We want a funny money box for the gift shelf. A parrot stands on a box with a bowl in front of it. Drop in a coin and the bird wakes up, pecks at the bowl, the coin disappears into the box, and the bird goes back to rest by itself. The whole act should take no more than 6 seconds, with at least two pecks a second. Our brand sells it and a contract moulder builds it, 50,000 a year. It's a cheap impulse buy, so cost matters a lot, but the bird has to look good: green back, yellow belly, black beak and legs.

It has to eat ordinary coins, 16 to 30 mm across and up to 3 mm thick. Anything from 2.5 g up should start it, and kids will throw in three big ones at once, say 25 g. It should hold at least 50 middling coins (24 x 2 mm), and a child must be able to get them out without tools. While it runs it has to stay within 205 mm long, 90 wide and 185 high, and weigh under 400 g with cells. It runs on two AA cells. It must meet IEC 62115, so the cells sit behind a screw that can't get lost. Children will grab the bird while it moves, and that mustn't break anything. Small outside bits mustn't pull off.

The moulder's presses run one colour at a time, and we won't pay for painting large areas. Side actions in the moulds cost us, so use them only where you really need them. Assembly is by hand, with screwdrivers and small bench presses.

**Design reasoning**

**What the act demands**

The bird lifts nothing, so the loads that matter come from children and from a stalled motor. The coin is the awkward part. It must lie still until the bird has pecked, then leave quickly, and 2.5 g must be enough to start everything.

**1. Drive behind, coins in front**

- The box is 150 x 80 x 66 mm. A bulkhead splits it near the middle, with the drawer in front and the cells, motor and gears behind.
- A full-length drawer under the drive would raise the deck by the tray's 32 mm. The bird reaches about 165 mm, so that makes 197 mm, over the limit.
- A motor inside the bird would add about 17 g to a body and head of about 33 g, and its wires would flex at every peck. The motor stays in the box, and no wire goes to the bird or the shell.

**2. One motor, two rhythms**

- A single crank with the full stroke would nod the whole bird at every peck and leave the beak down for only about 0.2 s, too short to empty the bowl. A second motor costs too much.
- Instead, two cranks work in slots of one floating lever whose end moves a vertical rod. The slow crank's throw is 3.4 mm and the quick one's 4.2 mm. With 10 mm from rod to slow crank and 20 mm between cranks, the rod moves 1.5 x 6.8 = 10.2 mm slowly and 0.5 x 8.4 = 4.2 mm quickly, 14.4 mm together.
- Three 10:40 stages give 64:1 to the quick crank. Another 10:40 and a 10:30 give 768:1 to the slow one. At 9,700 rpm that is 2.5 pecks a second and one cycle in 4.75 s.
- At that speed the motor gives 0.75 mN m. With about 60% efficiency the quick crank gets 0.75 x 64 x 0.6 = 29 mN m, or 6.9 N at its pin and twice that at the rod. I estimate that the rod needs 1 to 3 N.

**3. Legs that fold, a breast that rises**

- The rod carries the hips. Thighs of 20.9 mm and shins of 17.8 mm fold passively as it sinks.
- A second pin through both thighs lifts a rocker in the body, which lifts the breast by about 40 degrees. The bird rears as it crouches and stoops as its legs stretch. At full stoop the beak's tip is about 10 mm below the level bowl's rim.
- The rocker acts through a torsion spring that pinches it against a rib of the belly with about 27 mN m. A hand on the head winds the spring and doesn't bend the legs.

**4. A bowl with a trap door**

- A plain hole would swallow the coin before the first peck. A fixed floor that tips with the bowl would slope only 13 degrees, and coins would stick.
- The floor is therefore hinged under the bowl's front and rests on a plunger. Level and loaded, it slopes 6 degrees, and ordinary friction holds a coin.
- When the cam tips the bowl 13 degrees, the hinge rises and the floor drops to at least 28 degrees. A coin slides off up to a friction of tan 28.5 = 0.54.
- The gap at the floor is 33 mm wide. The dropped floor also lies below its jambs.
- A hopper with 35 degree flanks leads the coin into the drawer.

**5. Starting on a light coin**

- A coin can't press a contact hard enough to carry the motor's starting current. The plunger only switches a transistor.
- It stands 7.5 mm from the hinge and the floor's middle 18.8 mm, so the coin's weight is multiplied by 2.5. I estimate that it trips at about 1.1 g there. At the floor's front edge a 16 mm coin lies 6.5 mm from the hinge and needs 1.1 x 18.8 / 6.5 = 3.2 g, so the spring must be softer.
- The transistor stays on for 0.7 s after the plunger lifts. By then a cam switch has taken over, and it opens when the cycle reaches rest.

**6. When a child holds the bird**

- The last wheel drives the cam through face teeth under a 9.6 N spring. At a mean radius of 3.65 mm they hold 9.6 x 3.65 = 35 mN m before friction. The cycle asks about 15. With friction I expect the clutch to slip near 100, still to be tested.
- The quick crank has no clutch. Stalled, the motor gives about 3.5 mN m, so the crank gets 3.5 x 64 x 0.6 = 134 mN m, or 32 N at its pin. The lever triples that to 96 N on the slow crank's pin. At 1.55 mm from the root, a 4 mm pin with a 1.6 mm core sees 96 x 1.55 / 6.1 = 24 MPa, which acetal bears at mid-stroke. Some 20 degrees from the quick crank's dead centres it is about 70 MPa, beyond acetal's yield, so the pin isn't safe until that crank can slip.
- A resettable fuse that holds 0.4 A then cuts the current.
- Until it trips, up to 1.3 A pass through the slide switch. The contacts of a 0.5 A type may overheat or weld, so the switch is rated for 2 A. I've drawn its ears with holes 15 mm apart, to be checked against the maker's drawing.

**7. Colour by piece**

Each colour is its own moulding in dyed ABS. Head and belly are halves that trap beaks, crest and neck. Feet, plugs and crest cover are solvent-cemented. Only eyes and small feather bands need paint.

**Making**

- 32 different ABS mouldings: box, bowl, bird, logs, rod, post and gearbox shells.
- 11 acetal mouldings: gears, cranks, cam, lever, rocker and bowl bushes, which all slide or mesh.
- Side actions on eight moulds: shell, bowl, post, foot, back, neck peg, rod and gear case. The other 35 open straight.
- Pins and shafts from steel wire, knurled where pressed. Contacts stamped from phosphor bronze. Coiled springs.
- Bought: 130 motor, slide switch, fuse, plugs and sockets, axles and screws. Thirty of the screws are the same 2 x 6 mm.

**Assembly and service**

1. Fit contacts, fuse, switch and control board to the base.
2. Load motor, shafts and gears into the case, close it, and press on cam and quick crank. Hang lever and rod, add the post, and screw the gearbox to the base.
3. Add the hopper with its coin switch. The works can now be tried.
4. Fit logs and bowl to the shell, lower it over rod and post, and drive four screws.
5. Build the bird on the rod: rocker, hip pins, belly halves round the head's neck, back, legs, wings.
6. Fit cells, door and drawer.

For repair, the shell's four screws, the gearbox's two and its plug free the base. The gearbox stays hanging on the rod.

**Check against the brief**

- Length: met. The tail's tip is 81 mm from the hips at x -27, so 27 + 81 + 75 = 183 mm at most, against 205.
- Width: met, 80 mm against 90. Height: met, about 165 mm against 185, with the crest at its highest.
- Mass: met, 327 g with cells, against 400.
- Act and pecks: met by calculation at a full 3 V, 4.75 s against 6 and 2.5 a second against 2. Run-down cells slow both, and below 7,680 rpm both are missed, so the voltage for that is to be worked out and tested.
- Coin sizes: the gap is 33 mm wide, the largest coin 30. The largest may lean on the hopper's back wall before they fall, so to be tested.
- Start at 2.5 g: missed at the floor's front edge, by my estimate, until the coin spring is softer. 25 g at once: to be tested.
- 50 coins: the tray holds about 70 x 48 x 30 mm = 101 cm3, and 50 coins are 45 cm3 of metal. Loose packing is to be tested.
- Emptying without tools: met. The drawer pulls out over a detent of 7 to 11 N.
- Two AA cells: met. The door's screw is kept captive by a clip. The rest of IEC 62115 is to be tested.
- Grabbing: missed. Near its dead centres the quick crank pushes harder than the 32 N above, and the stalled third pinion's teeth carry up to 22 N. A finger under the sinking belly would take 2 x 32 = 64 N or more, so the quick crank must get a slip clutch too before release. It has to hold the 3 / 2 x 4.2 = 6.3 mN m that pecking asks at most and slip far below 134. It may catch in only one place per turn, or the bird would no longer rest with its head up. Its spring and its room on the shaft are still to be worked out.
- Small parts: the small mouldings are cemented or trapped. The wings only snap in and the leg pins are only pressed in, so their pull-off is to be tested.
- Colours: met without large painted areas.
- Side actions: eight moulds, each for holes or hollows across the draw.
- Cost: not costed. 43 mouldings are many for a cheap toy, and single-colour presses explain only some of them. The moulder must price them, and pieces of one colour be merged where possible.
- Assembly: screwdrivers and presses do all but the soldering and cementing, which the moulder has yet to confirm.

Still open: a coin thrown in hard may slide straight through the gap, whose top edge must come lower to stop it. The beak clears the bowl by an estimated 0.8 mm. Play lets the bird sag a few degrees, and one degree takes 1 mm at the beak's tip, so the pivots must be tighter or the beak shorter.

What I don't accept: a quick crank that can press on a finger with 64 N or more. The model doesn't have its slip clutch yet.

design.py (build123d, millimetres) builds the pieces and their assembly, and ends with product, the parts list, where each made piece names the folder of its shop programs. Its other words: bodies: what moves as one, the first standing still; joins: how the copies of a body hold; joints: a tree, each at 0 in the pose drawn; stops: copies that meet at the end of a range; loops: pins that close a linkage; couples: gears, screws, belts and cables; followers: pushed along until they touch; springs: their two ends; cables: drawn only; order: each copy with the way it comes from, and how far; show: about six seconds of the product at work; bends: pressed aside as the other moves; limbs: a latch, tab or flap that bends as part of its piece; carries: the load of its use; yearly: how many are made in a year; spec: the ratings, loads, sizes and flows of such a product; turn: leaves its place by turning; drives: what moves each axis; tools: tool points with their payload. Part 1 of 4:

FILE: design.py
import functools
import math
from bisect import bisect
from itertools import accumulate

from build123d import *


# Parrot coin bank. A coin in the bowl starts the motor; a lever adds a slow lunge and a quick peck
# and moves the rod; the folding thighs raise the bird's breast; a cam tips the bowl, whose floor drops
# the coin through a hopper into the drawer, and stops the motor.
# Points given as pairs are (x, z) in the side view, unless they are called places, which are (x, y).

# ---- Box
BOX_L, BOX_W, BOX_H, BOX_WALL, DECK_T, BOX_DRAFT = 150, 80, 66, 2.4, 2, 0.55
DECK_UNDER = BOX_H - DECK_T
FLAP_STEP, FLAP_W = 1.3, 38  # the far half of the deck laps over the near one, like a carton's flap
DRAWER_HOLE_W, DRAWER_HOLE_H = 54, 55
BASE_Z, BASE_TOP = 2, 3.8
WELL_PLACES, WELL_TOP = [(x, y) for x in (-68, 68) for y in (-33, 33)], 48
DRAWER_BACK, DRAWER_FRONT, DRAWER_W, DRAWER_FLOOR, TRAY_TOP, TRAY_WALL = -0.5, 74, 52.4, 4, 36, 2
TRAY_RIM = [(-5, TRAY_TOP), (DRAWER_FRONT - 3.6, TRAY_TOP), (DRAWER_FRONT - 2.6, 60), (-5, 60)]
CATCH_ROOT, CATCH_X, CATCH_W, CATCH_H, CATCH_LIFT = 46, 65, 7, 1.4, 4.2  # flanks of 35 and 30 degrees: 7 to 11 N open it

# ---- Hopper: it holds the drawer down and shuts the coins in, with no gap as long as the smallest coin is wide
HOPPER_Z, HOPPER_REAR, HOPPER_FRONT, HOPPER_WALL = TRAY_TOP + 0.3, DRAWER_BACK - 2.8, DRAWER_FRONT - 4.1, 1.8
HOPPER_MOUTH, HOPPER_LAND, HOPPER_SLOPE = DRAWER_W / 2 - TRAY_WALL, DRAWER_W / 2 - 0.4, 35
HOPPER_PLACES, HOPPER_SEAT, ARM_SLOT_Z = [(40, -31.5), (40, 31.5)], 34.5, 46
RIDGE_UNDER, RIDGE_TOP, RIDGE_W, RIDGE_RIB_TOP = 45.1, 55.5, 11.2, 50.8

# ---- Screws and pins
PILOT, CLEAR, BOSS_D, HEAD_ROOM = 1.6, 2.3, 4.4, 4.6  # for 2 mm tapping screws
BIG_PILOT, BIG_CLEAR = 1.75, 2.5  # for 2.2 mm tapping screws
SCREW_L, WASHER_SCREW_L, ANKLE_PIN_L = 6, 5, 8
PIN_D, PIN_PRESS, PIN_RUN, AXLE_SEAT, PINION_BORE = 2, 1.98, 2.15, 2.04, 1.95  # pins are knurled where they are pressed; the motor's shaft is smooth; axles sit snug, to keep the teeth in mesh
LINK_PLAY = 0.12  # in the pivots that set the bird's pitch
CEMENT_GAP = 0.05  # small outside parts are solvent-cemented, so that a child can't pull them off
GUIDE_D, GUIDE_SLOT = 3.8, 4  # the bosses that washer-head screws bottom on, and what runs on them

# ---- Cell bay for two IEC LR6 (AA) cells, 14.5 x 50.5 at most
BAY_X, BAY_W, BAY_L, BAY_ROOF, BAY_WALL = -18.7, 30, 56, 18.8, 1.3
CELL_L, CELL_PITCH, CELL_Z = 50.3, 14.7, 11.2
CELL_XS = (BAY_X - CELL_PITCH / 2, BAY_X + CELL_PITCH / 2)
CONTACT_Y, CONTACT_Z = 21, 25.5
CONTACT_PLACES = [(CELL_XS[0], -CONTACT_Y), (CELL_XS[1], -CONTACT_Y), (BAY_X, CONTACT_Y)]
DOOR_W, DOOR_L, DOOR_T, DOOR_SCREW_Y, TONGUE_W, TONGUE_L = 31.6, 57.6, 1.5, -33, 7, 2.6
CLIP_D, CLIP_GROOVE, CLIP_T, CLIP_GAP, INSERT_D, INSERT_L, INSERT_Z = 4, 1.5, 0.4, 0.15, 3, 4, 4.3  # a clip keeps the door's screw captive (IEC 62115)
SWITCH_PLACE, SWITCH_Z, SWITCH_HOLES, SWITCH_TRAVEL = (-50, -30), 8, 15, 3

# ---- Bowl, in its own frame: origin on the pivot, rim level
BOWL_PIVOT, BOWL_TILT, BOWL_HOLE_D = (39.5, 69), 13, 54.6
RIM_R, RIM_Z, BOWL_FOOT_R, BOWL_FOOT_Z = 28.5, 11, 22.4, -6
COIN_GAP_W, COIN_GAP_TOP = 33, 1.5
TRUNNION_Y, LUG_Y, LUG_SEAT_Y, LUG_W = 28.2, 32, 29.9, 7.4
BUSH_L, TRUNNION_FLOOR = 2, 23
# The floor is a trap door, hinged under the bowl's front, whose keel lies on the coin switch. As the bowl tips, the hinge rises, and the floor
# drops from 6 to 30 degrees and below the jambs of the gap: a coin slides off from any place, up to a friction of 0.55
FLOOR_R, FLOOR_T, CHANNEL_L, CHANNEL_W, CHANNEL_DEPTH, FLOOR_RIB_D = 20.35, 1, 35, 4, 0.7, 2
FLOOR_HINGE, FLOOR_MIDDLE, FLOOR_TOP, KEEL_DROP, KNUCKLE_Y, FLOOR_PIN_Y = (19, -7.1), (-18.8, 0), 4, 0.3, 7.2, 10.4
SKIRT_R = FLOOR_R + 0.4
BOWL_INSIDE = [(RIM_R - 2.2, RIM_Z), (21.6, 1.2), (SKIRT_R + 0.15, -2), (SKIRT_R - 0.05, BOWL_FOOT_Z)]  # steep beside the floor, so that no coin slips in there
CARRIER_TOP, CARRIER_UNDER = -8.6, -10.4
CARRIER_PLACES, BLOCK_W, BLOCK_R, SPIGOT_D, SPIGOT_H = [(0, -23.9), (0, 23.9)], 4.6, 26.9, 3.2, 0.6
ARM_Y, ARM_T, ARM_TOP = 30.3, 2.8, -5.8
RETURN_SEAT, RETURN_Y = (9, -15), 29.5

# ---- Coin switch: a plunger on a spring that carries the empty floor
PLUNGER_X, PLUNGER_TOP, PLUNGER_TRAVEL, COLLAR_D, COLLAR_T, COLLAR_TOP, CHIMNEY_TOP = 51, 61.2, 0.4, 4, 0.8, 55.3, 58.6
COIN_SPRING, PAD_HOLE = (3.4, 0.2), 0.6  # outer diameter, wire

# ---- Boards and wires
BOARD_T, BOARD_HOLE, LEAD_HOLE = 1.6, 2.2, 0.75
COIN_BOARD_TOP, COIN_BOARD_W, COIN_BOARD_ENDS, COIN_BOARD_SCREW_YS = 46.9, 8, (-34.5, 11), (-19, 7.5)
COIN_WIRE_PLACES, WIRE_HOLE = [(-1.85, -31), (1.85, -31)], 0.7
CONTROL_PLACE, CONTROL_Z, CONTROL_W, CONTROL_L, CONTROL_HOLES = (-13.7, 2), 24, 18, 28, [(-5.7, 10.5), (5.7, -3.5)]
PH_PITCH, PH_H, PH_MATED, PH_SIDES = 2, 6, 8, (-2.8, 1.7)  # JST PH
SOCKETS = {"Power": (3, (-3.9, -10)), "Coin": (2, (4.9, -10)), "Gearbox": (4, (2.9, 11))}  # ways, place on the control board
WIRE_D, WIRE_BEND, BASE_FORK, HOPPER_FORK = 1.1, 5.5, (-24, 33.5, 16), (22, -32, 38.5)  # the feet of the slots that grip two wires

# ---- Logs, in their own frame; rows are (x, y0, y1, z0, z1, fullness, widest line), y outward
LOG_X, LOG_Y, LOG_L, LOG_END_SLOPE, LOG_SEAT = -24, 19, 75, 32, 5.9
LOG_ROWS = [(-41, -7, 9, -9, 8, 2.6, -1), (-31, -8, 10, -9, 8.5, 2.6, -1), (-19, -8, 11, -9, 7.5, 2.6, -1), (-6, -9, 10, -9, 7.3, 2.8, -1),
            (6, -9, 10, -9, 7.3, 2.8, -1), (16, -8, 8, -9, 7.3, 2.5, -1), (28, -8, 8, -9, 8.2, 2.5, -1), (41, -9, 8, -9, 7.5, 2.5, -1)]
LOG_SCREW_XS = (-29, 29)
KNOTS = [(-26, 4.5, 3), (21, -3.2, 2.6), (-28, -3.5, 2.2), (27, 4, 2.2)]  # x, y, radius
BULGES = [(5, 4.6), (12, -3.9), (-22, -3.2)]  # places
FURROWS = [(-15, 7, 14, 4), (-5, 8, 11, -6), (15, 2.8, 12, -5), (17, 6.4, 9, 3), (29, 0, 10, 8), (-30, 0.5, 9, -6), (-21, -5.5, 10, 3), (15, -0.8, 8, 10), (29, -5.5, 8, -4)]  # x, y, length, turn
STUD_PLACE, STUD_TOP = (-3.5, -9.5), 8.5  # the bare stud on the far log

# ---- Legs
HIP, KNEE, ANKLE, LEG_Y = (-27, 106.5), (-39.8, 90), (-31.5, 74.3), 16.5
THIGH_L, SHIN_L = math.dist(HIP, KNEE), math.dist(KNEE, ANKLE)
THIGH_TURN = math.degrees(math.atan2(KNEE[1] - HIP[1], KNEE[0] - HIP[0]))
SHIN_TURN = math.degrees(math.atan2(ANKLE[1] - KNEE[1], ANKLE[0] - KNEE[0]))
THIGH_W, THIGH_OUT, THIGH_IN, SHIN_W, SHIN_HALF, KNEE_R, KNEE_STUB, SCALE_PITCH = 8.6, 2.8, 5.1, 6, 2.2, 4.9, 3.6, 1.5
DRIVE_PIN_R, HIP_PIN_D, HIP_PIN_L, KNEE_PIN_L, KNEE_HEAD_D, KNEE_PLAY = 6.8, 2.4, 35.4, 4.6, 5, 0.12
ANKLE_H = ANKLE[1] - BOX_H - LOG_SEAT
FOOT_W, FOOT_H, TOE_Z, FOOT_PEG_D, FOOT_PEG_XS = 8.4, 4.4, 0.9, 2.6, (-12.5, 5.5)

# ---- Body, in the bird's frame: origin between the hips
BODY_WALL = 1.4
BODY_ROWS = [(-65, -10, 10, 45.5, 50.5, 3.5, 48), (-60, -12, 12, 37.5, 41.8, 3.5, 39.5), (-55, -12, 12, 32, 35.8, 3.5, 33.8), (-49, -10.5, 10.5, 26.8, 30.4, 3.5, 28.5),
             (-43, -8.5, 8.5, 22.4, 26, 3.2, 24.2), (-38, -7, 7, 18.6, 22.7, 2.8, 20.6), (-32, -7.5, 7.5, 13, 20, 2.5, 16.8), (-24, -10, 10, 5, 18.5, 2.3, 12.5),
             (-14, -13, 13, -4, 19, 2.3, 8), (-2, -15.5, 15.5, -10.5, 20, 2.3, 4.5), (9, -16.5, 16.5, -12.3, 20.3, 2.3, 3), (18, -15, 15, -10.8, 19, 2.3, 2),
             (24, -12.7, 12.7, -8.3, 16.7, 2.3, 1.5), (32, -10.3, 10.3, -5.2, 14, 2.3, 1.5)]
RUMP_ROW = (-33, -4.5, 4.5, 14.3, 19.9, 2.3, 17.3)  # where the hollow ends
BREAST_END, BACK_FRONT, BELLY_REAR, WAIST_SLOPE = 3.5, 29.2, -35, 0.62
TAIL_TIPS = [[(-58, 12.4), (-61.5, 11.1), (-62.7, 9.3), (-62, 7.8), (-59.6, 6.9)], [(-59.6, 5.9), (-63, 5), (-64.3, 3.2), (-63.2, 1.4), (-60.4, 0.5)]]  # places, one side
ROD_GAP, THIGH_BAY_Y, DRIVE_SLOT = (-17.7, -0.7, 5.6), 11, (160, 241)
BELLY_SCREW, BELLY_PEGS = (17, -1.2), [(-24, 9.3), (13.5, -9)]
SHOULDER_SCREW, SHOULDER_Y = (25.3, 6), 6.6
RUMP_SCREW, RUMP_Y, BACK_PAD_T = (-16, 13), 6.8, 1.3
PLUG_D, GATE_DIMPLE_D, GATE_DIMPLE_DEPTH = 5, 2.2, 0.5
NECK_Z, NECK_D, NECK_SWING = 3.5, 8, 10
COLLAR_X, COLLAR_END, NECK_SQUARE, NECK_CORE, NECK_FLANGE_R, NECK_RIB_X, NECK_RIB_T, NECK_KEY_R = 29.4, 30.8, 6.4, 3, 5.4, 39, 1.4, 6  # 25 MPa under 50 N on the cheek
ROCKER_PIVOT, ROCKER_Y, ROCKER_T, ROCKER_PEG_D = (-12, -1), 1.9, 2.4, 2.8
ROCKER_SLOT_TURN, ROCKER_SLOT_L, ROCKER_SWING = -18, 3.3, 20  # the slant lengthens the pin's arm, so that play costs little pitch
# The breast spring pinches the rocker's tip and a rib of the belly with 27 mN m, three times what the pecking bird asks.
# It gives when a hand moves the head or the beak lands on coins.
ROCKER_TIP, PINCH_STOP, PINCH_D, GIVE = (10, 0), (5.9, 7.2), 4.6, [-4.5, 30]
RIB_LIP_W, RIB_OVERLAP, RIB_GROOVE_DEPTH, RIB_GROOVE_XS, ROCKER_BACKING_XS = 1.5, 0.6, 1, (2.5, 8.2), (3.3, 9)  # a lip on the rib runs in a groove of the rocker, so the spring's lower leg stays on it
PINCH_WIRE, PINCH_COIL_R, PINCH_PITCH, PINCH_COILS, PINCH_CROSS, PINCH_BEND_R, PINCH_LEG, PINCH_FREE = 0.7, 3.15, 0.8, 4, 70, 1.8, 13, 70

# ---- Wings, in the bird's frame
WING_WALL, FEATHER_STEP, GROOVE_W, GROOVE_DEPTH = 2, 0.36, 0.9, 0.4
WING_ROWS = [(-42, -9, 9, 14, 24, 2.6, 19), (-35, -14, 14, 6, 22, 2.6, 15.5), (-28, -18.5, 18.5, -2, 21.5, 2.8, 11), (-20, -22, 22, -9, 20.7, 2.8, 7.5), (-8, -24, 24, -13, 21, 2.8, 6),
             (6, -24.7, 24.7, -14, 21.7, 2.7, 6), (15.5, -23.5, 23.5, -13, 21.1, 2.6, 7), (22, -20.5, 20.5, -9, 19.8, 2.4, 7.5), (27, -15.5, 15.5, -2.5, 17.3, 2.2, 8.5), (30, -9, 9, 4, 14, 2.2, 9.5)]
WING_RIM = [(-37, 8.3), (30, 14.8)]  # places on the plane that trims the wing toward the body
WING_LOWER_EDGE = [(-3, -3.5), (3, -5), (10, -5), (17, -3), (23, 1), (28, 5), (33, 10)]
PRIMARY_TIPS = [(-36.8, 25), (-37, 19.7), (-31, 15.9), (-31, 13.7), (-25, 10.5), (-24.8, 9), (-15, 2.6), (-12.8, 2.2), (-10.5, -0.3), (-3, -3.5)]
SECONDARY_TIPS = [(-21, 21.5), (-20.5, 17), (-18.3, 12), (-16.2, 7), (-12.2, 2.9), (-8, -3.5)]
COVERT_TIPS = [(-11, 21.5), (-10, 17.8), (-9, 14), (-7.3, 8.7), (-4.2, 3.3), (0.5, -5)]
FEATHER_LINES = [[(-10.5, 17.9), (-2, 17.2), (6, 17)], [(-9.5, 14.3), (1, 11), (11, 8.5)], [(-7.8, 9), (2, 4.5), (13, 2)], [(-4.8, 3.7), (4, -0.5), (13, -1.7)],
                 [(-21, 17.2), (-15.5, 15.8), (-11, 15.3)], [(-18.8, 12.3), (-14, 10), (-9.3, 9)], [(-16.7, 7.3), (-11.5, 4.5), (-6.3, 3)], [(-12.7, 3.2), (-8.5, 0.7), (-4, -1.2)],
                 [(-31.5, 16.3), (-26, 14.2), (-20.5, 12.8)], [(-25.5, 11), (-21.5, 9), (-17.5, 7.4)], [(-35, 20), (-29, 17.8), (-22.3, 16.8)]]
HOOK_AT, HOOK_LEAN, HOOK_SPAN, HOOK_H, WING_SLOT_W, WING_SLOT_H, WING_LIFT = (12.4, 15.6), 14, 3.5, 2.1, 1.6, 5, 15
HOOK_D, HOOK_BOSS_D, HOOK_Y, HOOK_SEAT_Y, WING_PEG, WING_PEG_D, WING_PEG_Y = 4, 6, 5.8, 11.8, (1.5, 9.6), 3.6, 12

# ---- Head, in its own frame: origin at its centre
HEAD_AT = (52, 5.5)  # in the bird's frame
HEAD_R, CHEEK_DROP, HEAD_WALL, FACE_TILT, FACE_DEPTH = 19.6, 3.6, 1.4, 11, 17
HEAD_SLIM = 1.2  # each half is this much less than a hemisphere
EYE_PATCH = [[(2, 0), (5.5, 2.5), (10, 3.3), (14.3, 1.3), (15.8, -4), (14, -11), (8, -18.5)], [(-8.3, -17), (-11.3, -11.6), (-12.3, -5.7), (-10.5, -0.3), (-5.3, 2.6), (-0.8, 2.1), (2, 0)]]
EYE, EYE_DISH_R, PUPIL_R = (4.6, -6.2), 4.8, 2.4
HEAD_SCREW, HEAD_SEAT_Y = (1.8, 7.6), 12.4
HEAD_PLUG_Y = -HEAD_SEAT_Y - 1.9
HEAD_PEG, CREST_PEG = (-12, 7), (13.6, 3)
# Beaks: x from the face toward the tip, z toward the forehead
UPPER_BEAK_ROWS = [(0, -10.5, 10.5, -9, 14.3, 2.4, -2), (8, -10.3, 10.3, -9, 16.2, 2.4, -1), (14, -9, 9, -6, 15.3, 2.4, 1), (19, -7, 7, -3, 12.5, 2.4, 2), (22.5, -4.8, 4.8, -1, 8.3, 2.4, 2.3), (24.5, -2.5, 2.5, 0.5, 4.8, 2.4, 2.4)]
LOWER_BEAK_ROWS = [(0, -9.5, 9.5, -6, 14, 2.3, 0.8), (8, -8.8, 8.8, -6, 12.7, 2.3, 0.8), (13, -7, 7, -5, 10.2, 2.3, 0.8), (16.5, -4.8, 4.8, -3, 6, 2.3, 0.5), (18.3, -2.5, 2.5, -2.5, 2, 2.3, -0.5)]
BEAK_TAB_W, BEAK_TAB_SPAN = 3, (3, 9.5)
# Crest: x along the plumes, z toward the back of the head
CREST_AT, CREST_TURN = (20, -12), 60
FRONT_PLUME = [(-2, -2.5, 2.5, -1, 3.5, 2.3), (1, -4, 4, -3, 5, 2.3), (6, -4.8, 4.8, -5, 6, 2.3), (12, -4.3, 4.3, -3.3, 6, 2.2), (19, -2.7, 2.7, -0.7, 5.7, 2), (25, -2, 2, -1, 4.3, 2), (29, -1.3, 1.3, -2.4, 1.2, 2), (31.3, -0.6, 0.6, -3.4, -2, 2)]
REAR_PLUME = [(6, -3, 3, 3, 10, 2.2), (12, -3.8, 3.8, 3, 11.5, 2.2), (17, -3.2, 3.2, 4, 11.3, 2), (22.5, -2.2, 2.2, 4.5, 10.1, 2), (27, -1.5, 1.5, 4.3, 8, 2), (31.2, -0.6, 0.6, 3, 4.3, 2)]
PLUME_ROOM = [(1.5, -1.2, 1.2, -1, 1.2, 2), (4, -2.8, 2.8, -3, 2, 2), (7, -3.3, 3.3, -3.6, 3, 2), (12, -3, 3, -2, 4.4, 2), (17, -1.2, 1.2, 1, 3.6, 2)]
CREST_SEAM = [(19.3, -3), (23.4, 13)]

# ---- Rod and its guide post
ROD_REAR, ROD_FRONT, ROD_W, LOOP_FOOT, LOOP_TOP, ROD_HEAD_T, ROD_PLATE_Y = -37.8, -34.6, 10, 66.2, 100, 3.4, -2
POST_REAR, POST_T, POST_W, POST_RIB_W, POST_TOP, UPPER_GUIDE_Z = -34.5, 2, 11, 3.6, 83, 77
GUIDE_END = ROD_REAR - 0.15
DECK_SLOT_END, DECK_SLOT_W = -23.4, 4.8
LOWER_GUIDE, POST_SCREW, POST_LEDGE_Z, POST_SEAT_T = (-42, 31), (-21, 58), 55, 1.9

# ---- Gearbox: 10:40 three times to the peck crank, then 10:40 and 10:30 to the cycle shaft
FINE, COARSE, PINION_TEETH, WHEEL_TEETH, CYCLE_TEETH, TOOTH_SHIFT = 0.5, 0.8, 10, 40, 30, 0.3
FINE_CENTRES, COARSE_CENTRES = FINE * (PINION_TEETH + WHEEL_TEETH) / 2, COARSE * (PINION_TEETH + CYCLE_TEETH) / 2
CYCLE_AT, PECK_AT = (-39, 46), (-59, 46)
CYCLE_THROW, PECK_THROW, LEVER_REACH, CRANK_PIN_D = 3.4, 4.2, 10, 4  # the pins bear the stalled motor at 25 MPa
CASE_Y, CASE_IN, COVER_Y, COVER_OUT, SOLE_TOP = 5.6, 7.1, 25.9, 27.4, 7.8
CASE_OUTLINE = [(-71.8, 6.5), (-36.5, 6.5), (-36.5, 26), (-23.8, 35), (-23.8, 49), (-17.8, 54), (-17.8, 61.2), (-71.8, 61.2)]
CASE_ROOM = [(-70.5, 7.8), (-37.8, 7.8), (-37.8, 26.7), (-25.1, 35.7), (-25.1, 49.6), (-19.1, 54.6), (-19.1, 59.9), (-70.5, 59.9)]
COVER_PEGS = [(-69.4, 58.8), (-26.5, 58.8), (-69.4, 9.2)]
CLUTCH_SPRING, BOWL_SPRING = (6, 0.7), (4.6, 0.4)  # outer diameter, wire
CASE_SCREWS = [(-68.8, 30), (-49.3, 58.3), (-40, 10)]
SOLE_PLACES = [(-64.5, 20.3), (-46, 11.2)]
WHEEL_W, GEAR_L, GEAR_YS = 2.4, 6, (8.2, 11.2, 14.2, 17.4)
CYCLE_WHEEL_Y, CYCLE_WHEEL_W, CLUTCH_TEETH, CLUTCH_TOOTH_H, CLUTCH_SEAT_Y, SPRING_POCKET = 21.2, 3.5, 6, 0.8, 11.5, 0.6
CRANK_Y, CRANK_T, CRANK_WEB, LEVER_Y, LEVER_T, LEVER_W, LEVER_PLAY = 1.3, 4, 2.4, -1.6, 2.6, 9, 0.15
CYCLE_PIN_L, PECK_PIN_L = 2.8, 4.8  # the peck pin stands past the lever, whose free end has side play
CYCLE_WEB_OFFSET = 0.6  # the cycle crank's web is set off toward its pin, so that the rod's loop clears it at the foot of the stroke
CYCLE_SHAFT_D, CYCLE_SHAFT_Y, CYCLE_SHAFT_L, PECK_SHAFT_L, AXLE_L = 3, 2.7, 29, 28, 22  # the peck shaft stays in the cover's bearing over all of its end float
CRANK_HUB_D, CAM_HUB_D, CAM_Y, CAM_T, CAM_BASE_R, CAM_NOSE_R, CAM_NOSE, CAM_DWELL, PIP_H = 6.4, 9.6, 28.7, 3.2, 5.4, 4.5, 8.7, 24, 3.2
PIP_TURN, REST_TURN = 175, 160  # the cam switch is open some 25 degrees to each side of its pip; the motor coasts to the rest, with the bird's head up
# 130 motor: can 20.1 across and 15.1 over the flats, 25 long, boss 6.15, shaft 2
MOTOR_D, MOTOR_FLATS, MOTOR_L, MOTOR_BOSS_D, MOTOR_REAR_D, MOTOR_SHAFT_L = 20.1, 15.1, 25, 6.15, 10, 9.4

# ---- Stamped contacts
LEAF_T, LEAF_W, LEAF_L, LEAF_EYE, TAG_L, TAG_W, BLADE_L, BLADE_TIP, BLADE_R = 0.15, 2, 19, 5, 6, 2, 10, 1.6, 0.45
STRIP_T, STRIP_W, STRIP_R, STRIP_FLAT, STRIP_LEG, STRIP_TIP, STRIP_BENDS = 0.4, 6, 1.2, 4.8, 12.5, 3, (100, -35)
STRIP_FREE = 3.5  # the legs are bent this much further than they sit: 2 N on a long cell, 1 N on one of 49.2


def toward(point, distance, degrees):
    return point[0] + distance * math.cos(math.radians(degrees)), point[1] + distance * math.sin(math.radians(degrees))


def bearing(a, b):
    return math.degrees(math.atan2(b[1] - a[1], b[0] - a[0]))


def plus(a, b):
    return a[0] + b[0], a[1] + b[1]


def in_bowl(point, tilt=BOWL_TILT):
    """A point of the tipped bowl, in the product."""
    return toward(BOWL_PIVOT, math.hypot(*point), bearing((0, 0), point) + tilt)


def floor_slope(tilt, sunk=0):
    """How steep the floor lies on the plunger's round end."""
    hinge, end = in_bowl(FLOOR_HINGE, tilt), (PLUNGER_X, PLUNGER_TOP - PIN_D / 2 - sunk)
    return bearing(end, hinge) - math.degrees(math.asin((KEEL_DROP + PIN_D / 2) / math.dist(end, hinge)))


SHAFT_SPAN = math.dist(PECK_AT, CYCLE_AT)
IDLER_AT = toward(PECK_AT, FINE_CENTRES, -math.degrees(math.acos((FINE_CENTRES**2 + SHAFT_SPAN**2 - COARSE_CENTRES**2) / (2 * FINE_CENTRES * SHAFT_SPAN))))
FIRST_AT = toward(IDLER_AT, FINE_CENTRES, -80)
MOTOR_AT = toward(FIRST_AT, FINE_CENTRES, -145)
CYCLE_PIN, PECK_PIN = toward(CYCLE_AT, CYCLE_THROW, 90), toward(PECK_AT, PECK_THROW, -90)
LEVER_TURN = bearing(CYCLE_PIN, PECK_PIN)
ROD_PIVOT = (CYCLE_AT[0] + LEVER_REACH, CYCLE_PIN[1] + LEVER_REACH * math.tan(math.radians(LEVER_TURN)))
STROKE, OVERRUN = 2 * (ROD_PIVOT[1] - CYCLE_AT[1]), 0.8
DRIVE_PIN = toward((0, 0), DRIVE_PIN_R, THIGH_TURN)
RETURN_FOOT = in_bowl(RETURN_SEAT)
RETURN_L = DECK_UNDER - RETURN_FOOT[1]
CAM_LEAF_TURN, CAM_BLADE_TURN, CAM_LEAF_Y = 55, 122, CAM_Y + CAM_T + 0.4
CAM_LEAF_AT = toward(toward(CYCLE_AT, CAM_NOSE, -PIP_TURN), -LEAF_L, CAM_LEAF_TURN)
CAM_BLADE_AT = toward(toward(CAM_LEAF_AT, 11, CAM_LEAF_TURN), -BLADE_L, CAM_BLADE_TURN)
CAM_BLADE_Y = CAM_LEAF_Y - BLADE_TIP + 0.45  # the tip stands 0.45 into the leaf and presses with 0.07 N; the pip opens them by as much
PLUNGER_TIP = COIN_BOARD_TOP + PLUNGER_TRAVEL - (PIN_D - math.sqrt(PIN_D**2 - PAD_HOLE**2)) / 2  # the round tip seats on the rim of the pad's hole
COIN_SPRING_L = COLLAR_TOP - COLLAR_T - COIN_BOARD_TOP


# ---- Outlines and features

def polygon(points, r=0):
    face = Face(Wire.make_polygon([(*p, 0) for p in points]))
    face = face.fillet_2d(r, face.vertices()) if r else face
    return face if face.normal_at().Z > 0 else polygon(points[::-1], r)


def oblong(u0, u1, v0, v1, r=0):
    return polygon([(u0, v0), (u1, v0), (u1, v1), (u0, v1)], r)


def disc(at, d):
    return Face(Wire.make_circle(d / 2, Plane((*at, 0))))


def belt(*circles):
    """The outline that a string makes round circles (centre, radius), listed anticlockwise."""
    pairs = list(zip(circles, circles[1:] + circles[:1]))
    ways = [bearing(a, b) - math.degrees(math.acos((p - q) / math.dist(a, b))) for (a, p), (b, q) in pairs]
    edges = []
    for ((a, p), (b, q)), way, then in zip(pairs, ways, ways[1:] + ways[:1]):
        edges.append(Edge.make_line(toward(a, p, way), toward(b, q, way)))
        edges.append(Edge.make_three_point_arc(*(toward(b, q, way + (then - way) % 360 * k / 2) for k in range(3))))
    return Face(Wire(edges))


def slot(a, b, w):
    return belt((a, w / 2), (b, w / 2))


def arc_slot(centre, r, start, end, w):
    middle, edges = (start + end) / 2, []
    for side, a, b in ((1, start, end), (-1, end, start)):
        edges.append(Edge.make_three_point_arc(*(toward(centre, r + side * w / 2, t) for t in (a, middle, b))))
        edges.append(Edge.make_three_point_arc(toward(centre, r + side * w / 2, b), toward(toward(centre, r, b), w / 2, b + side * 90), toward(centre, r - side * w / 2, b)))
    return Face(Wire(edges))


def curved(*runs):
    """A closed outline: each run of points is a smooth curve, and straight lines join the runs."""
    edges = []
    for run, after in zip(runs, runs[1:] + runs[:1]):
        if len(run) > 1:
            edges.append(Edge.make_spline([Vector(p) for p in run]))
        if math.dist(run[-1], after[0]) > 1e-6:
            edges.append(Edge.make_line(run[-1], after[0]))
    return Face(Wire(edges))


def prism(outline, axis, start, end, draft=0):
    """The outline, drawn in (y, z), (x, z) or (x, y), extruded along x, y or z; it narrows toward the end by the draft."""
    plane = {"x": Plane.YZ.offset(start), "y": Plane.XZ.offset(-start), "z": Plane.XY.offset(start)}[axis]
    rise = (0, 0, abs(end - start))
    solid = Solid.extrude_taper(outline, rise, draft) if draft else Solid.extrude(outline, rise)
    return plane * (solid if (end > start) == (axis != "y") else solid.mirror(Plane.XY))


def pad(outline, axis, start, end, draft=0):
    add(prism(outline, axis, start, end, draft))


def pocket(outline, axis, start, end, draft=0):
    add(prism(outline, axis, start, end, draft), mode=Mode.SUBTRACT)


def trim(outline, axis, start, end, draft=0):
    add(prism(outline, axis, start, end, draft), mode=Mode.INTERSECT)


def boss(at, d, axis, start, end, draft=0.7):
    """A round boss that is d across at its free end."""
    pad(disc(at, d + 2 * abs(end - start) * math.tan(math.radians(draft))), axis, start, end, draft)


def hole(at, d, axis, start, end, draft=0):
    pocket(disc(at, d), axis, start, end, draft)


def pilot(at, axis, start, end):
    """A cored hole for a 2 mm tapping screw, which enters at the start."""
    hole(at, PILOT + 0.06, axis, start, end, 0.55)


def lead_in(at, d, axis, start, way):
    """The chamfer at the mouth of a bore that runs from the start along the axis, this way."""
    hole(at, d + 0.5, axis, start, start + way * 0.3, 45)


def turned(profile, axis=Axis.Z):
    """A profile of (radius, z), or of (x, radius), revolved."""
    return Solid.revolve(Plane.XZ * (profile if isinstance(profile, Face) else polygon(profile)), 360, axis)


def surface(solid, start, way):
    """Where a ray from start first meets the solid, and the normal there."""
    return solid.find_intersection_points(Axis(start, way))[0]


# ---- Sculpted bodies, lofted through rows

def section(x, y0, y1, z0, z1, n, mid, slope):
    """The outline across x: y0 to y1 wide at height mid, z0 to z1 high; n is 2 for an ellipse and more for a fuller one. Both halves lean in from mid by the draft."""
    y, half, edges = (y0 + y1) / 2, (y1 - y0) / 2, []
    for high in (z1 - mid, z0 - mid):
        lean = min(slope * abs(high), 0.6 * half)
        turns = [k * math.pi / 400 for k in range(401)]
        rise = [abs(math.sin(t)) ** (2 / n) if 0 < k < 400 else 0 for k, t in enumerate(turns)]
        fine = [Vector(x, y + (half - lean * r) * math.copysign(abs(math.cos(t)) ** (2 / n), math.cos(t)), mid + high * r) for t, r in zip(turns, rise)]
        run = [0, *accumulate((b - a).length for a, b in zip(fine, fine[1:]))]
        spots = [(bisect(run, s := run[-1] * k / 12) - 1, s) for k in range(1, 12)]
        points = [fine[0], *(fine[i] + (fine[i + 1] - fine[i]) * ((s - run[i]) / (run[i + 1] - run[i])) for i, s in spots), fine[-1]]
        ways = [Vector(0, -lean, way * high).normalized() * (run[-1] / 12) for way in (1, -1)]
        edges.append(Edge.make_spline(points, ways, parameters=list(range(13)), scale=False))
    return Wire(edges)


def dome(row, depth):
    """Rows that close an end over depth."""
    x, y0, y1, z0, z1, n, mid = row
    y = (y0 + y1) / 2
    return [(x + depth * (1 - math.sqrt(1 - f * f)), y + (y0 - y) * f, y + (y1 - y) * f, mid + (z0 - mid) * f, mid + (z1 - mid) * f, n, mid)
            for f in (0.12, 0.2, 0.3, 0.4, 0.5, 0.6, 0.7, 0.8, 0.87, 0.93, 0.97, 0.99, 1)]


def even(rows):
    """Rows at even steps, on curves that pass through the given ones and never overshoot them."""
    steps = [math.hypot(b[0] - a[0], max(abs(v - u) for u, v in zip(a[1:5], b[1:5]))) for a, b in zip(rows, rows[1:])]
    rates = [[(v - u) / h for u, v in zip(a, b)] for a, b, h in zip(rows, rows[1:], steps)]
    slopes = [rates[0], *([2 * p * q / (p + q) if p * q > 0 else 0 for p, q in zip(a, b)] for a, b in zip(rates, rates[1:])), rates[-1]]
    out, count = [], max(round(sum(steps) / 4), 12)
    for i in range(count):
        s, k = i * sum(steps) / (count - 1), 0
        while k < len(steps) - 1 and s > steps[k]:
            s, k = s - steps[k], k + 1
        t, h = s / steps[k], steps[k]
        out.append([(1 + 2 * t) * (1 - t) ** 2 * a + t * (1 - t) ** 2 * h * p + t * t * (3 - 2 * t) * b + t * t * (t - 1) * h * q for a, b, p, q in zip(rows[k], rows[k + 1], slopes[k], slopes[k + 1])])
    return out


def laid(rows, wall=0, start=0, end=0):
    rows = [(*r[:6], r[6] if len(r) > 6 else (r[3] + r[4]) / 2) for r in rows]
    if wall:
        near = [(rows[max(k - 1, 0)], rows[min(k + 1, len(rows) - 1)]) for k in range(len(rows))]
        rows = [(r[0], *(r[i] + wall * math.hypot(1, (b[i] - a[i]) / (b[0] - a[0])) * (1 if i % 2 else -1) for i in range(1, 5)), *r[5:]) for r, (a, b) in zip(rows, near)]
    if start:
        rows = dome((rows[0][0] + wall, *rows[0][1:]), start) + rows[1:]
    if end:
        rows = rows[:-1] + dome((rows[-1][0] - wall, *rows[-1][1:]), -end)[::-1]
    return even(rows)


def lofted(rows, wall=0, start=0, end=0, draft=1.5):
    """A smooth solid along x through rows (x, y0, y1, z0, z1, fullness, widest line); with wall, the room inside. start, end: the depth of a dome that closes it."""
    rows = laid(rows, wall, start, end)
    near = [(rows[max(k - 1, 0)], rows[min(k + 1, len(rows) - 1)]) for k in range(len(rows))]
    steep = [min(math.hypot(1, max(abs(b[1] - a[1]), abs(b[2] - a[2])) / (b[0] - a[0])), 4) for a, b in near]
    return Solid.make_loft([section(*r, math.tan(math.radians(draft)) * s) for r, s in zip(rows, steep)])


# ---- Box

def flap():
    return prism(polygon([(0, BOX_H - 0.5), (FLAP_W, BOX_H - 0.5), (FLAP_W, BOX_H), (0, BOX_H + FLAP_STEP)]), "x", -73.2, 73.2)


def lug(side):
    x, z = BOWL_PIVOT
    return prism(belt(((x, z), LUG_W / 2), ((x, z - 4), LUG_W / 2 + 0.1)), "y", side * TRUNNION_Y, side * (LUG_Y + 1)) & prism(oblong(0, 70, *sorted((side * (TRUNNION_Y + 0.42), side * LUG_Y))), "z", DECK_UNDER + 0.5, 80, 0.55)


def finger_arch():
    return prism(slot((0, DRAWER_HOLE_H - 2), (0, DRAWER_HOLE_H + 2.5), 8), "x", BOX_L / 2 + 1, BOX_L / 2 - 1.35)


def drawer_hole():
    return prism(oblong(-DRAWER_HOLE_W / 2, DRAWER_HOLE_W / 2, -5, DRAWER_HOLE_H, 0.6), "x", BOX_L / 2 + 1, BOX_L / 2 - 3.5)


def deck_opening(start, end):
    rod = prism(oblong(HIP[0] + ROCKER_PIVOT[0] - 3.2, POST_REAR + POST_T + 0.3, -POST_W / 2 - 0.3, POST_W / 2 + 0.3, 0.5), "z", start, end)
    return rod + prism(oblong(POST_REAR, DECK_SLOT_END, -DECK_SLOT_W / 2, DECK_SLOT_W / 2, 0.5), "z", start, end)


LOG_SCREW_PLACES = [(LOG_X + x, side * LOG_Y) for side in (-1, 1) for x in LOG_SCREW_XS]


def log_screw_seat(place):
    """Under the flap the heads are sunk, so that all four screws bite as deep."""
    return DECK_UNDER + FLAP_STEP / 2 * (place[1] > 0)


def make_box_shell():
    with BuildPart() as shell:
        pad(oblong(-BOX_L / 2, BOX_L / 2, -BOX_W / 2, BOX_W / 2, 1.6), "z", 0, BOX_H, BOX_DRAFT)
        fillet(shell.edges().group_by(Axis.Z)[-1], 0.6)
        pocket(oblong(BOX_WALL - BOX_L / 2, BOX_L / 2 - BOX_WALL, BOX_WALL - BOX_W / 2, BOX_W / 2 - BOX_WALL, 1), "z", 0, DECK_UNDER, BOX_DRAFT)
        add(flap())
        for side in (-1, 1):
            add(lug(side))
            hole(BOWL_PIVOT, GUIDE_SLOT, "y", side * TRUNNION_Y, side * LUG_Y)
            hole(BOWL_PIVOT, HEAD_ROOM, "y", side * LUG_SEAT_Y, side * LUG_Y)
        hole((BOWL_PIVOT[0], 0), BOWL_HOLE_D, "z", DECK_UNDER, BOX_H + 2)
        add([deck_opening(DECK_UNDER, BOX_H + 2), drawer_hole(), finger_arch()], mode=Mode.SUBTRACT)
        for x, y in WELL_PLACES:
            boss((x, y), BOSS_D, "z", DECK_UNDER, WELL_TOP)
            pad(oblong(x - 0.75, x + 0.75, *sorted((y, math.copysign(BOX_W / 2 - 1.2, y)))), "z", DECK_UNDER, WELL_TOP + 2, 0.55)
            hole((x, y), BIG_PILOT, "z", WELL_TOP, WELL_TOP + 7)
        for place in LOG_SCREW_PLACES:
            hole(place, CLEAR, "z", DECK_UNDER, BOX_H + 2)
            if place[1] > 0:
                hole(place, HEAD_ROOM, "z", DECK_UNDER, log_screw_seat(place))
        boss((RETURN_FOOT[0], RETURN_Y), 2.8, "z", DECK_UNDER, DECK_UNDER - 2, 8)  # pip for the bowl's spring
    return shell.part


def wire_fork(stalk):
    """Origin at the foot of a slot along y, which grips two wires."""
    half = WIRE_D / 2 - 0.02
    slot_outline = polygon([(-half, 0), (half, 0), (half + 0.03, 3.2), (half + 0.5, 4), (-half - 0.5, 4), (-half - 0.03, 3.2)])
    return prism(oblong(-2.3, 2.3, -0.8, 0.8), "z", -stalk, 4, 0.55) - prism(slot_outline, "y", -2, 2)


def door_outline(grow):
    w, length = DOOR_W / 2 + grow, DOOR_L / 2 + grow
    ear = 3.5 + grow
    return polygon([(BAY_X - w, length), (BAY_X - w, -length), (BAY_X - ear, -length), (BAY_X - ear, DOOR_SCREW_Y - ear + 0.7), (BAY_X + ear, DOOR_SCREW_Y - ear + 0.7), (BAY_X + ear, -length), (BAY_X + w, -length), (BAY_X + w, length)], 0.8)


def bay_outline(grow):
    return oblong(BAY_X - BAY_W / 2 - grow, BAY_X + BAY_W / 2 + grow, -BAY_L / 2 - grow, BAY_L / 2 + grow, 1 + grow)


def well(place, top, grow):
    return prism(disc(place, 5.7 + 2 * grow), "z", BASE_Z, top - 1.5 + grow * 1.5 / 1.3, 0.65)


WELLS = [*((place, WELL_TOP) for place in WELL_PLACES), *((place, HOPPER_SEAT) for place in HOPPER_PLACES)]


def under_hopper(gap=0):
    """All that lies below the hopper's flanks and its foot."""
    land, top = HOPPER_LAND + gap, toward((HOPPER_LAND + gap, HOPPER_Z), 40, HOPPER_SLOPE)
    return prism(polygon([(-top[0], -20), (top[0], -20), top, (land, HOPPER_Z), (-land, HOPPER_Z), (-top[0], top[1])]), "x", -30, 100)


def inside_shell(rear, front):
    half = BOX_W / 2 - BOX_WALL - 0.3
    return prism(oblong(rear, front, -half, half), "z", 0, DECK_UNDER, BOX_DRAFT)


def control_outline(grow=0):
    return oblong(-CONTROL_W / 2 - grow, CONTROL_W / 2 + grow, -CONTROL_L / 2 - grow, CONTROL_L / 2 + grow, 1)


def sole_outline(inset=0):
    return CASE_OUTLINE[0][0] + 3.2 + inset, CASE_OUTLINE[1][0] - 3.2 - inset, CASE_IN + inset, COVER_Y - 1.5 - inset


def switch_pocket(grow):
    x, y = SWITCH_PLACE
    return prism(oblong(x - 5.2 - grow, x + 5.2 + grow, y - 4.2 - grow, y + 4.2 + grow), "z", BASE_Z, SWITCH_Z - 1.3 + grow, 1)


TONGUE_NOTCH = (BAY_X - TONGUE_W / 2 - 0.3, BAY_X + TONGUE_W / 2 + 0.3, BAY_L / 2 - 1, BAY_L / 2 + BAY_WALL + 0.1)
SWITCH_SCREW_PLACES = [(SWITCH_PLACE[0] + side * SWITCH_HOLES / 2, SWITCH_PLACE[1]) for side in (-1, 1)]
CONTROL_SCREW_PLACES = [plus(CONTROL_PLACE, place) for place in CONTROL_HOLES]
DOOR_SCREW_PLACE = (BAY_X, DOOR_SCREW_Y)
MOTOR_REAR_Y = CASE_Y - MOTOR_L


def make_base():
    roof = BAY_ROOF + BAY_WALL
    with BuildPart() as base:
        x, y = BOX_L / 2 - BOX_WALL - 0.25, BOX_W / 2 - BOX_WALL - 0.25
        pad(oblong(-x, x, -y, y, 1.5), "z", BASE_Z, BASE_TOP)
        # Cell bay, with the rebate for its door
        pad(door_outline(1.5), "z", BASE_TOP, BASE_TOP + 1.2)
        pocket(oblong(TONGUE_NOTCH[0], TONGUE_NOTCH[1], BAY_L / 2, BAY_L / 2 + 5), "z", BASE_TOP, BASE_TOP + 2)
        pad(bay_outline(BAY_WALL), "z", BASE_TOP, roof, 0.6)
        # Bulkhead between coins and drive, from side to side and up to the hopper, with a notch for the coin switch's wires
        add(inside_shell(DRAWER_BACK - 3, DRAWER_BACK - 0.8) & under_hopper(0.2) & prism(oblong(-9, 9, -40, 40), "z", BASE_TOP, BOX_H))
        pocket(oblong(-9, 9, HOPPER_FORK[1] - 1.5, HOPPER_FORK[1] + 1.5), "z", 45, HOPPER_FORK[2] - 3, 1)
        pad(oblong(BAY_X - 0.6, BAY_X + 0.6, -CONTACT_Y - 7, -CONTACT_Y + 7), "z", roof, CONTACT_Z + 5, 0.55)  # rib between plus and minus
        for place in CONTACT_PLACES:
            boss(place, BOSS_D, "z", roof, CONTACT_Z)
            hole(place, PILOT, "z", CONTACT_Z, BAY_ROOF)
        pad(slot(DOOR_SCREW_PLACE, plus(DOOR_SCREW_PLACE, (0, 2)), 2 * INSERT_D + 0.5), "z", BASE_TOP, INSERT_Z + INSERT_L + 0.6, 0.7)
        # Bosses for the control board, and two posts that take its other corners
        for place in CONTROL_SCREW_PLACES:
            boss(place, BOSS_D, "z", roof, CONTROL_Z)
            hole(place, PILOT, "z", CONTROL_Z, BAY_ROOF)
        for side in (-1, 1):
            x, y = plus(CONTROL_PLACE, (side * (CONTROL_W / 2 - 0.3), side * (CONTROL_L / 2 - 0.3)))
            pad(oblong(x - 1.8, x + 1.8, y - 1.8, y + 1.8), "z", roof, CONTROL_Z + BOARD_T, 0.55)
        pocket(Pos(*CONTROL_PLACE) * control_outline(0.15), "z", CONTROL_Z, CONTROL_Z + BOARD_T)
        pocket(bay_outline(0), "z", BASE_Z, BAY_ROOF, 0.6)
        pocket(door_outline(0.2), "z", BASE_Z, BASE_Z + DOOR_T)
        pocket(oblong(*TONGUE_NOTCH), "z", BASE_Z, BASE_TOP + 1.9, 0.6)
        hole(DOOR_SCREW_PLACE, CLIP_D + 0.8, "z", BASE_Z, INSERT_Z)
        hole(DOOR_SCREW_PLACE, INSERT_D, "z", INSERT_Z, INSERT_Z + INSERT_L + 0.6)
        for cell_x in CELL_XS:
            for side in (-1, 1):
                pocket(oblong(cell_x - STRIP_W / 2 - 0.4, cell_x + STRIP_W / 2 + 0.4, *sorted((side * 24, side * 27.6))), "z", BAY_ROOF - 1, roof + 0.1)
        # Wells for the screws into the shell and the hopper, whose bosses stand in a collar
        for place, top in WELLS:
            add(well(place, top, 1.3))
            add(well(place, top, 0), mode=Mode.SUBTRACT)
            hole(place, BIG_CLEAR if top == WELL_TOP else CLEAR, "z", top - 2, top)
        for place in HOPPER_PLACES:
            boss(place, BOSS_D + 2.6, "z", HOPPER_SEAT, HOPPER_SEAT + 1)
            hole(place, BOSS_D + 0.15, "z", HOPPER_SEAT, HOPPER_SEAT + 1)
            lead_in(place, BOSS_D + 0.15, "z", HOPPER_SEAT + 1, -1)
        # Seat of the slide switch
        add(switch_pocket(1.3))
        for place in SWITCH_SCREW_PLACES:
            boss(place, BOSS_D, "z", BASE_TOP, SWITCH_Z)
            hole(place, PILOT, "z", SWITCH_Z, BASE_Z)
        add(switch_pocket(0), mode=Mode.SUBTRACT)
        pocket(oblong(SWITCH_PLACE[0] - 3.5, SWITCH_PLACE[0] + 3.5, SWITCH_PLACE[1] - 2, SWITCH_PLACE[1] + 2), "z", BASE_Z, SWITCH_Z)
        # Saddle behind the motor, the gearbox's screws, and pegs that stand in two corners of its sole
        pad(oblong(MOTOR_AT[0] - 8, MOTOR_AT[0] + 8, MOTOR_REAR_Y - 1.9, MOTOR_REAR_Y - 0.1), "z", BASE_TOP, MOTOR_AT[1], 0.6)
        hole(MOTOR_AT, MOTOR_REAR_D + 0.2, "y", MOTOR_REAR_Y - 2, MOTOR_REAR_Y)
        for place in SOLE_PLACES:
            hole(place, CLEAR, "z", BASE_Z, BASE_TOP)
        rear, front, near, far = sole_outline(1.3)
        for place in ((rear, near), (front, far)):
            pad(disc(place, 2.5), "z", BASE_TOP, BASE_TOP + 2, 6)
        add(Pos(*BASE_FORK) * Rot(0, 0, 90) * wire_fork(BASE_FORK[2] - BASE_TOP))
        # Rails, stop and catch window for the drawer
        for side in (-1, 1):
            pad(oblong(0, 62, *sorted((side * (DRAWER_W / 2 + 0.3), side * (DRAWER_W / 2 + 1.7)))), "z", BASE_TOP, BASE_TOP + 3)
            pad(oblong(2, 71, side * 20 - 0.6, side * 20 + 0.6), "z", BASE_TOP, DRAWER_FLOOR)
        pocket(oblong(CATCH_X - 3.4, CATCH_X + 2.15, -CATCH_W / 2, CATCH_W / 2), "z", BASE_Z, BASE_TOP)
        pad(oblong(DRAWER_BACK - 1.6, DRAWER_BACK, -8, 8), "z", BASE_TOP, BASE_TOP + 2.8)
    return base.part

def make_battery_door():
    with BuildPart() as door:
        pad(door_outline(0), "z", BASE_Z, BASE_Z + DOOR_T)
        end = DOOR_L / 2
        pad(polygon([(end - TONGUE_L, BASE_Z + DOOR_T), (end, BASE_Z + DOOR_T), (end, BASE_TOP + 0.1), (end + TONGUE_L, BASE_TOP + 0.1), (end + TONGUE_L, BASE_TOP + 1.2), (end - TONGUE_L, BASE_TOP + 1.2)]),
            "x", BAY_X - TONGUE_W / 2, BAY_X + TONGUE_W / 2)  # tongue
        pad(oblong(BAY_X - 0.6, BAY_X + 0.6, -22, 22), "z", BASE_Z + DOOR_T, BASE_Z + DOOR_T + 2.5, 3)  # rib between the cells
        hole(DOOR_SCREW_PLACE, CLEAR, "z", BASE_Z, BASE_Z + DOOR_T)
    return door.part


def tray(inset, floor):
    """The drawer's outside, or its room: it widens upward by the draft."""
    top = DRAWER_HOLE_H - 0.3
    grow = (top - DRAWER_FLOOR) * math.tan(math.radians(BOX_DRAFT)) - inset
    return prism(oblong(DRAWER_BACK - grow, DRAWER_FRONT + grow, -DRAWER_W / 2 - grow, DRAWER_W / 2 + grow, 2.9 - inset), "z", top, floor, BOX_DRAFT)


def nail_notch():
    return prism(polygon([(-7.4, 60), (-6.9, 51), (6.9, 51), (7.4, 60)]), "x", DRAWER_FRONT - 4, DRAWER_FRONT + 2)


def make_coin_drawer():
    with BuildPart() as drawer:
        add(tray(0, BASE_Z + 0.2))
        pocket(oblong(-5, DRAWER_FRONT - 1.5, -30, 30), "z", 0, DRAWER_FLOOR)  # the front hides the base's edge
        add(tray(TRAY_WALL, DRAWER_FLOOR + TRAY_WALL), mode=Mode.SUBTRACT)
        pocket(polygon(TRAY_RIM), "y", -30, 30)  # the tray passes under the hopper
        add(nail_notch(), mode=Mode.SUBTRACT)
        # Sprung tongue in the floor, with a bump that rests in the base's window
        tip, half = CATCH_X + 2.5, CATCH_W / 2
        pocket(polygon([(CATCH_ROOT, -half - 1), (tip + 1, -half - 1), (tip + 1, half + 1), (CATCH_ROOT, half + 1), (CATCH_ROOT, half), (tip, half), (tip, -half), (CATCH_ROOT, -half)]), "z", 3, 7)
        pad(polygon([(CATCH_X - 3, DRAWER_FLOOR), (CATCH_X - 0.6, DRAWER_FLOOR - CATCH_H), (CATCH_X + 0.4, DRAWER_FLOOR - CATCH_H), (CATCH_X + 2.4, DRAWER_FLOOR)]), "y", -2.5, 2.5)
    return drawer.part


def gable(half, eaves, crest, top, near, far):
    """A roof along y over the coin switch."""
    side = [(half + 0.2, 30), (half, eaves), (crest, top)]
    roof = prism(polygon([*((PLUNGER_X + x, z) for x, z in side), *((PLUNGER_X - x, z) for x, z in side[::-1])]), "y", -50, 50)
    return roof & prism(oblong(0, 100, near - 0.16, far + 0.16), "z", 30, 60, 0.55)


def ridge_room(grow=0):
    near, far = COIN_BOARD_ENDS
    return gable(COIN_BOARD_W / 2 + 0.12 + grow, COIN_BOARD_TOP, 0.5 + grow, RIDGE_TOP - 2.2 + grow, near - 0.15 - grow, far + 0.15 + grow)


def ridge_arch():
    """The coins' way under the ridge."""
    return prism(oblong(PLUNGER_X - RIDGE_W / 2 - 2, PLUNGER_X + RIDGE_W / 2 + 2, -HOPPER_MOUTH - 0.1, HOPPER_MOUTH + 0.1), "z", 30, RIDGE_UNDER, 5)


def make_coin_hopper():
    wall = DRAWER_BACK + TRAY_WALL
    plunger, outside = (PLUNGER_X, 0), gable(RIDGE_W / 2, COIN_BOARD_TOP + 0.4, 0.9, RIDGE_TOP, -45, COIN_BOARD_ENDS[1] + 1.6)
    with BuildPart() as hopper:
        # Flanks, foot, and the back wall with a slot that guides the bowl's arm
        for side in (-1, 1):
            lip = (HOPPER_MOUTH, HOPPER_Z + 0.9)
            flank = [(HOPPER_MOUTH, HOPPER_Z), (BOX_W / 2, HOPPER_Z), toward(lip, 20, HOPPER_SLOPE), lip]
            pad(polygon([(side * y, z) for y, z in flank]), "x", HOPPER_REAR, HOPPER_FRONT)
        pad(oblong(HOPPER_REAR, wall - 0.5, -HOPPER_LAND, HOPPER_LAND), "z", HOPPER_Z, HOPPER_Z + HOPPER_WALL)
        pad(oblong(wall - HOPPER_WALL, wall, -BOX_W / 2, BOX_W / 2), "z", HOPPER_Z, DECK_UNDER - 0.3, 0.55)
        jamb = [(ARM_T / 2 + 0.15, ARM_SLOT_Z), (ARM_T / 2 + 0.32, DECK_UNDER - 1.8), (ARM_T / 2 + 1.3, DECK_UNDER)]
        pocket(polygon([*((ARM_Y + y, z) for y, z in jamb), *((ARM_Y - y, z) for y, z in jamb[::-1])]), "x", wall - 3, wall + 1)
        # Ridge over the coin switch; beyond it a low rib passes under the bowl's spring
        add((outside + prism(oblong(PLUNGER_X - 1.25, PLUNGER_X + 1.25, 0, BOX_W / 2), "z", HOPPER_Z, RIDGE_RIB_TOP, 0.55)) - ridge_arch())
        add(Pos(*plunger) * turned([(0, COIN_BOARD_TOP + 1), (3.75, COIN_BOARD_TOP + 1), (3.6, COLLAR_TOP + 0.9), (2.3, COLLAR_TOP + 2), (2.2, CHIMNEY_TOP), (0, CHIMNEY_TOP)]))
        add(inside_shell(-10, 90), mode=Mode.INTERSECT)
        add([under_hopper(), ridge_room()], mode=Mode.SUBTRACT)
        add(prism(slot((PLUNGER_X - 1, 0), (PLUNGER_X + 1, 0), 7.4), "z", RIDGE_TOP, COIN_BOARD_TOP, 0.55) & ridge_room(0.5))
        hole(plunger, COLLAR_D + 0.5, "z", COIN_BOARD_TOP, COLLAR_TOP, 0.55)
        hole(plunger, PIN_RUN + 0.07, "z", COLLAR_TOP, CHIMNEY_TOP, 0.55)
        lead_in(plunger, PIN_RUN + 0.07, "z", COLLAR_TOP, 1)
        for y in COIN_BOARD_SCREW_YS:
            add(prism(disc((PLUNGER_X, y), BOSS_D + 0.15), "z", RIDGE_TOP, COIN_BOARD_TOP, 0.55) & ridge_room(0.5))
            hole((PLUNGER_X, y), PILOT, "z", COIN_BOARD_TOP, COIN_BOARD_TOP + 5)
        # Under the flanks: bosses for the base's screws, and a fork for the wires
        below = Pos(0, 0, 0.5) * under_hopper()
        for place in HOPPER_PLACES:
            add(prism(disc(place, BOSS_D + 0.2), "z", HOPPER_SEAT + 10, HOPPER_SEAT, 0.57) & below)
            hole(place, PILOT, "z", HOPPER_SEAT, HOPPER_SEAT + 5.1)
        add(Pos(*HOPPER_FORK) * Rot(180, 0, 90) * wire_fork(5) & below)
        for x, y in WELL_PLACES[2:]:  # room for the base's front wells
            pocket(oblong(x - 4.3, x + 9, *sorted((y - math.copysign(4.2, y), 2 * y))), "z", HOPPER_Z, DECK_UNDER)
    return hopper.part


# ---- Bowl

def bowl_inside(grow=0):
    return turned([(0, RIM_Z), *((r + grow, z) for r, z in BOWL_INSIDE), (0, BOWL_FOOT_Z)])


def bowl_recess(side):
    """Beside the trunnion."""
    return prism(oblong(-8, -3.6, -2, 1.2), "y", side * 30, side * 20, 0.55) - bowl_inside(1)


def make_bowl():
    with BuildPart() as bowl:
        with BuildSketch(Plane.XZ):
            with BuildLine():
                Polyline(*BOWL_INSIDE, (BOWL_FOOT_R, BOWL_FOOT_Z), (RIM_R - 1.2, RIM_Z - 1.4), (RIM_R, RIM_Z - 1.4), (RIM_R, RIM_Z - 0.6))
                RadiusArc((RIM_R, RIM_Z - 0.6), (RIM_R - 0.6, RIM_Z), -0.6)
                Line((RIM_R - 0.6, RIM_Z), (RIM_R - 2.2, RIM_Z))
            make_face()
        revolve(axis=Axis.Z)
        pocket(polygon([(-COIN_GAP_W / 2 - 0.2, BOWL_FOOT_Z), (COIN_GAP_W / 2 + 0.2, BOWL_FOOT_Z), (COIN_GAP_W / 2, COIN_GAP_TOP), (-COIN_GAP_W / 2, COIN_GAP_TOP)]), "x", -30, -5)
        for x, y in CARRIER_PLACES:
            side = math.copysign(1, y)
            boss((0, 0), 4.6, "y", side * 23.3, side * TRUNNION_Y, 0.7)
            pad(polygon([(side * 23.5, 1), (side * (TRUNNION_Y - 0.2), 1), (side * (TRUNNION_Y - 0.2), 2.4), (side * 25.2, 4), (side * 23.5, 4.1)]), "x", -1, 1)  # gusset
            add(bowl_recess(side), mode=Mode.SUBTRACT)
            # Screw block, with a spigot for the carrier
            add(prism(oblong(x - BLOCK_W / 2, x + BLOCK_W / 2, CARRIER_TOP, -0.5), "y", side * SKIRT_R, side * 27, 0.7) & prism(disc((0, 0), 2 * BLOCK_R), "z", -12, 0) - bowl_inside(0.5))
            pad(disc((x, y), SPIGOT_D), "z", CARRIER_TOP + 0.2, CARRIER_TOP - SPIGOT_H, 5)
            hole((0, 0), BIG_PILOT, "y", side * TRUNNION_Y, side * TRUNNION_FLOOR)
            hole((x, y), PILOT, "z", CARRIER_TOP - SPIGOT_H, CARRIER_TOP + 5)
    return bowl.part


def make_bowl_bush():
    """The pivot screw clamps it to the bowl, and it turns in the deck's lug."""
    with BuildPart() as bush:
        with BuildSketch():
            Circle(GUIDE_D / 2)
            Circle(CLEAR / 2, mode=Mode.SUBTRACT)
        extrude(amount=BUSH_L)
    return bush.part
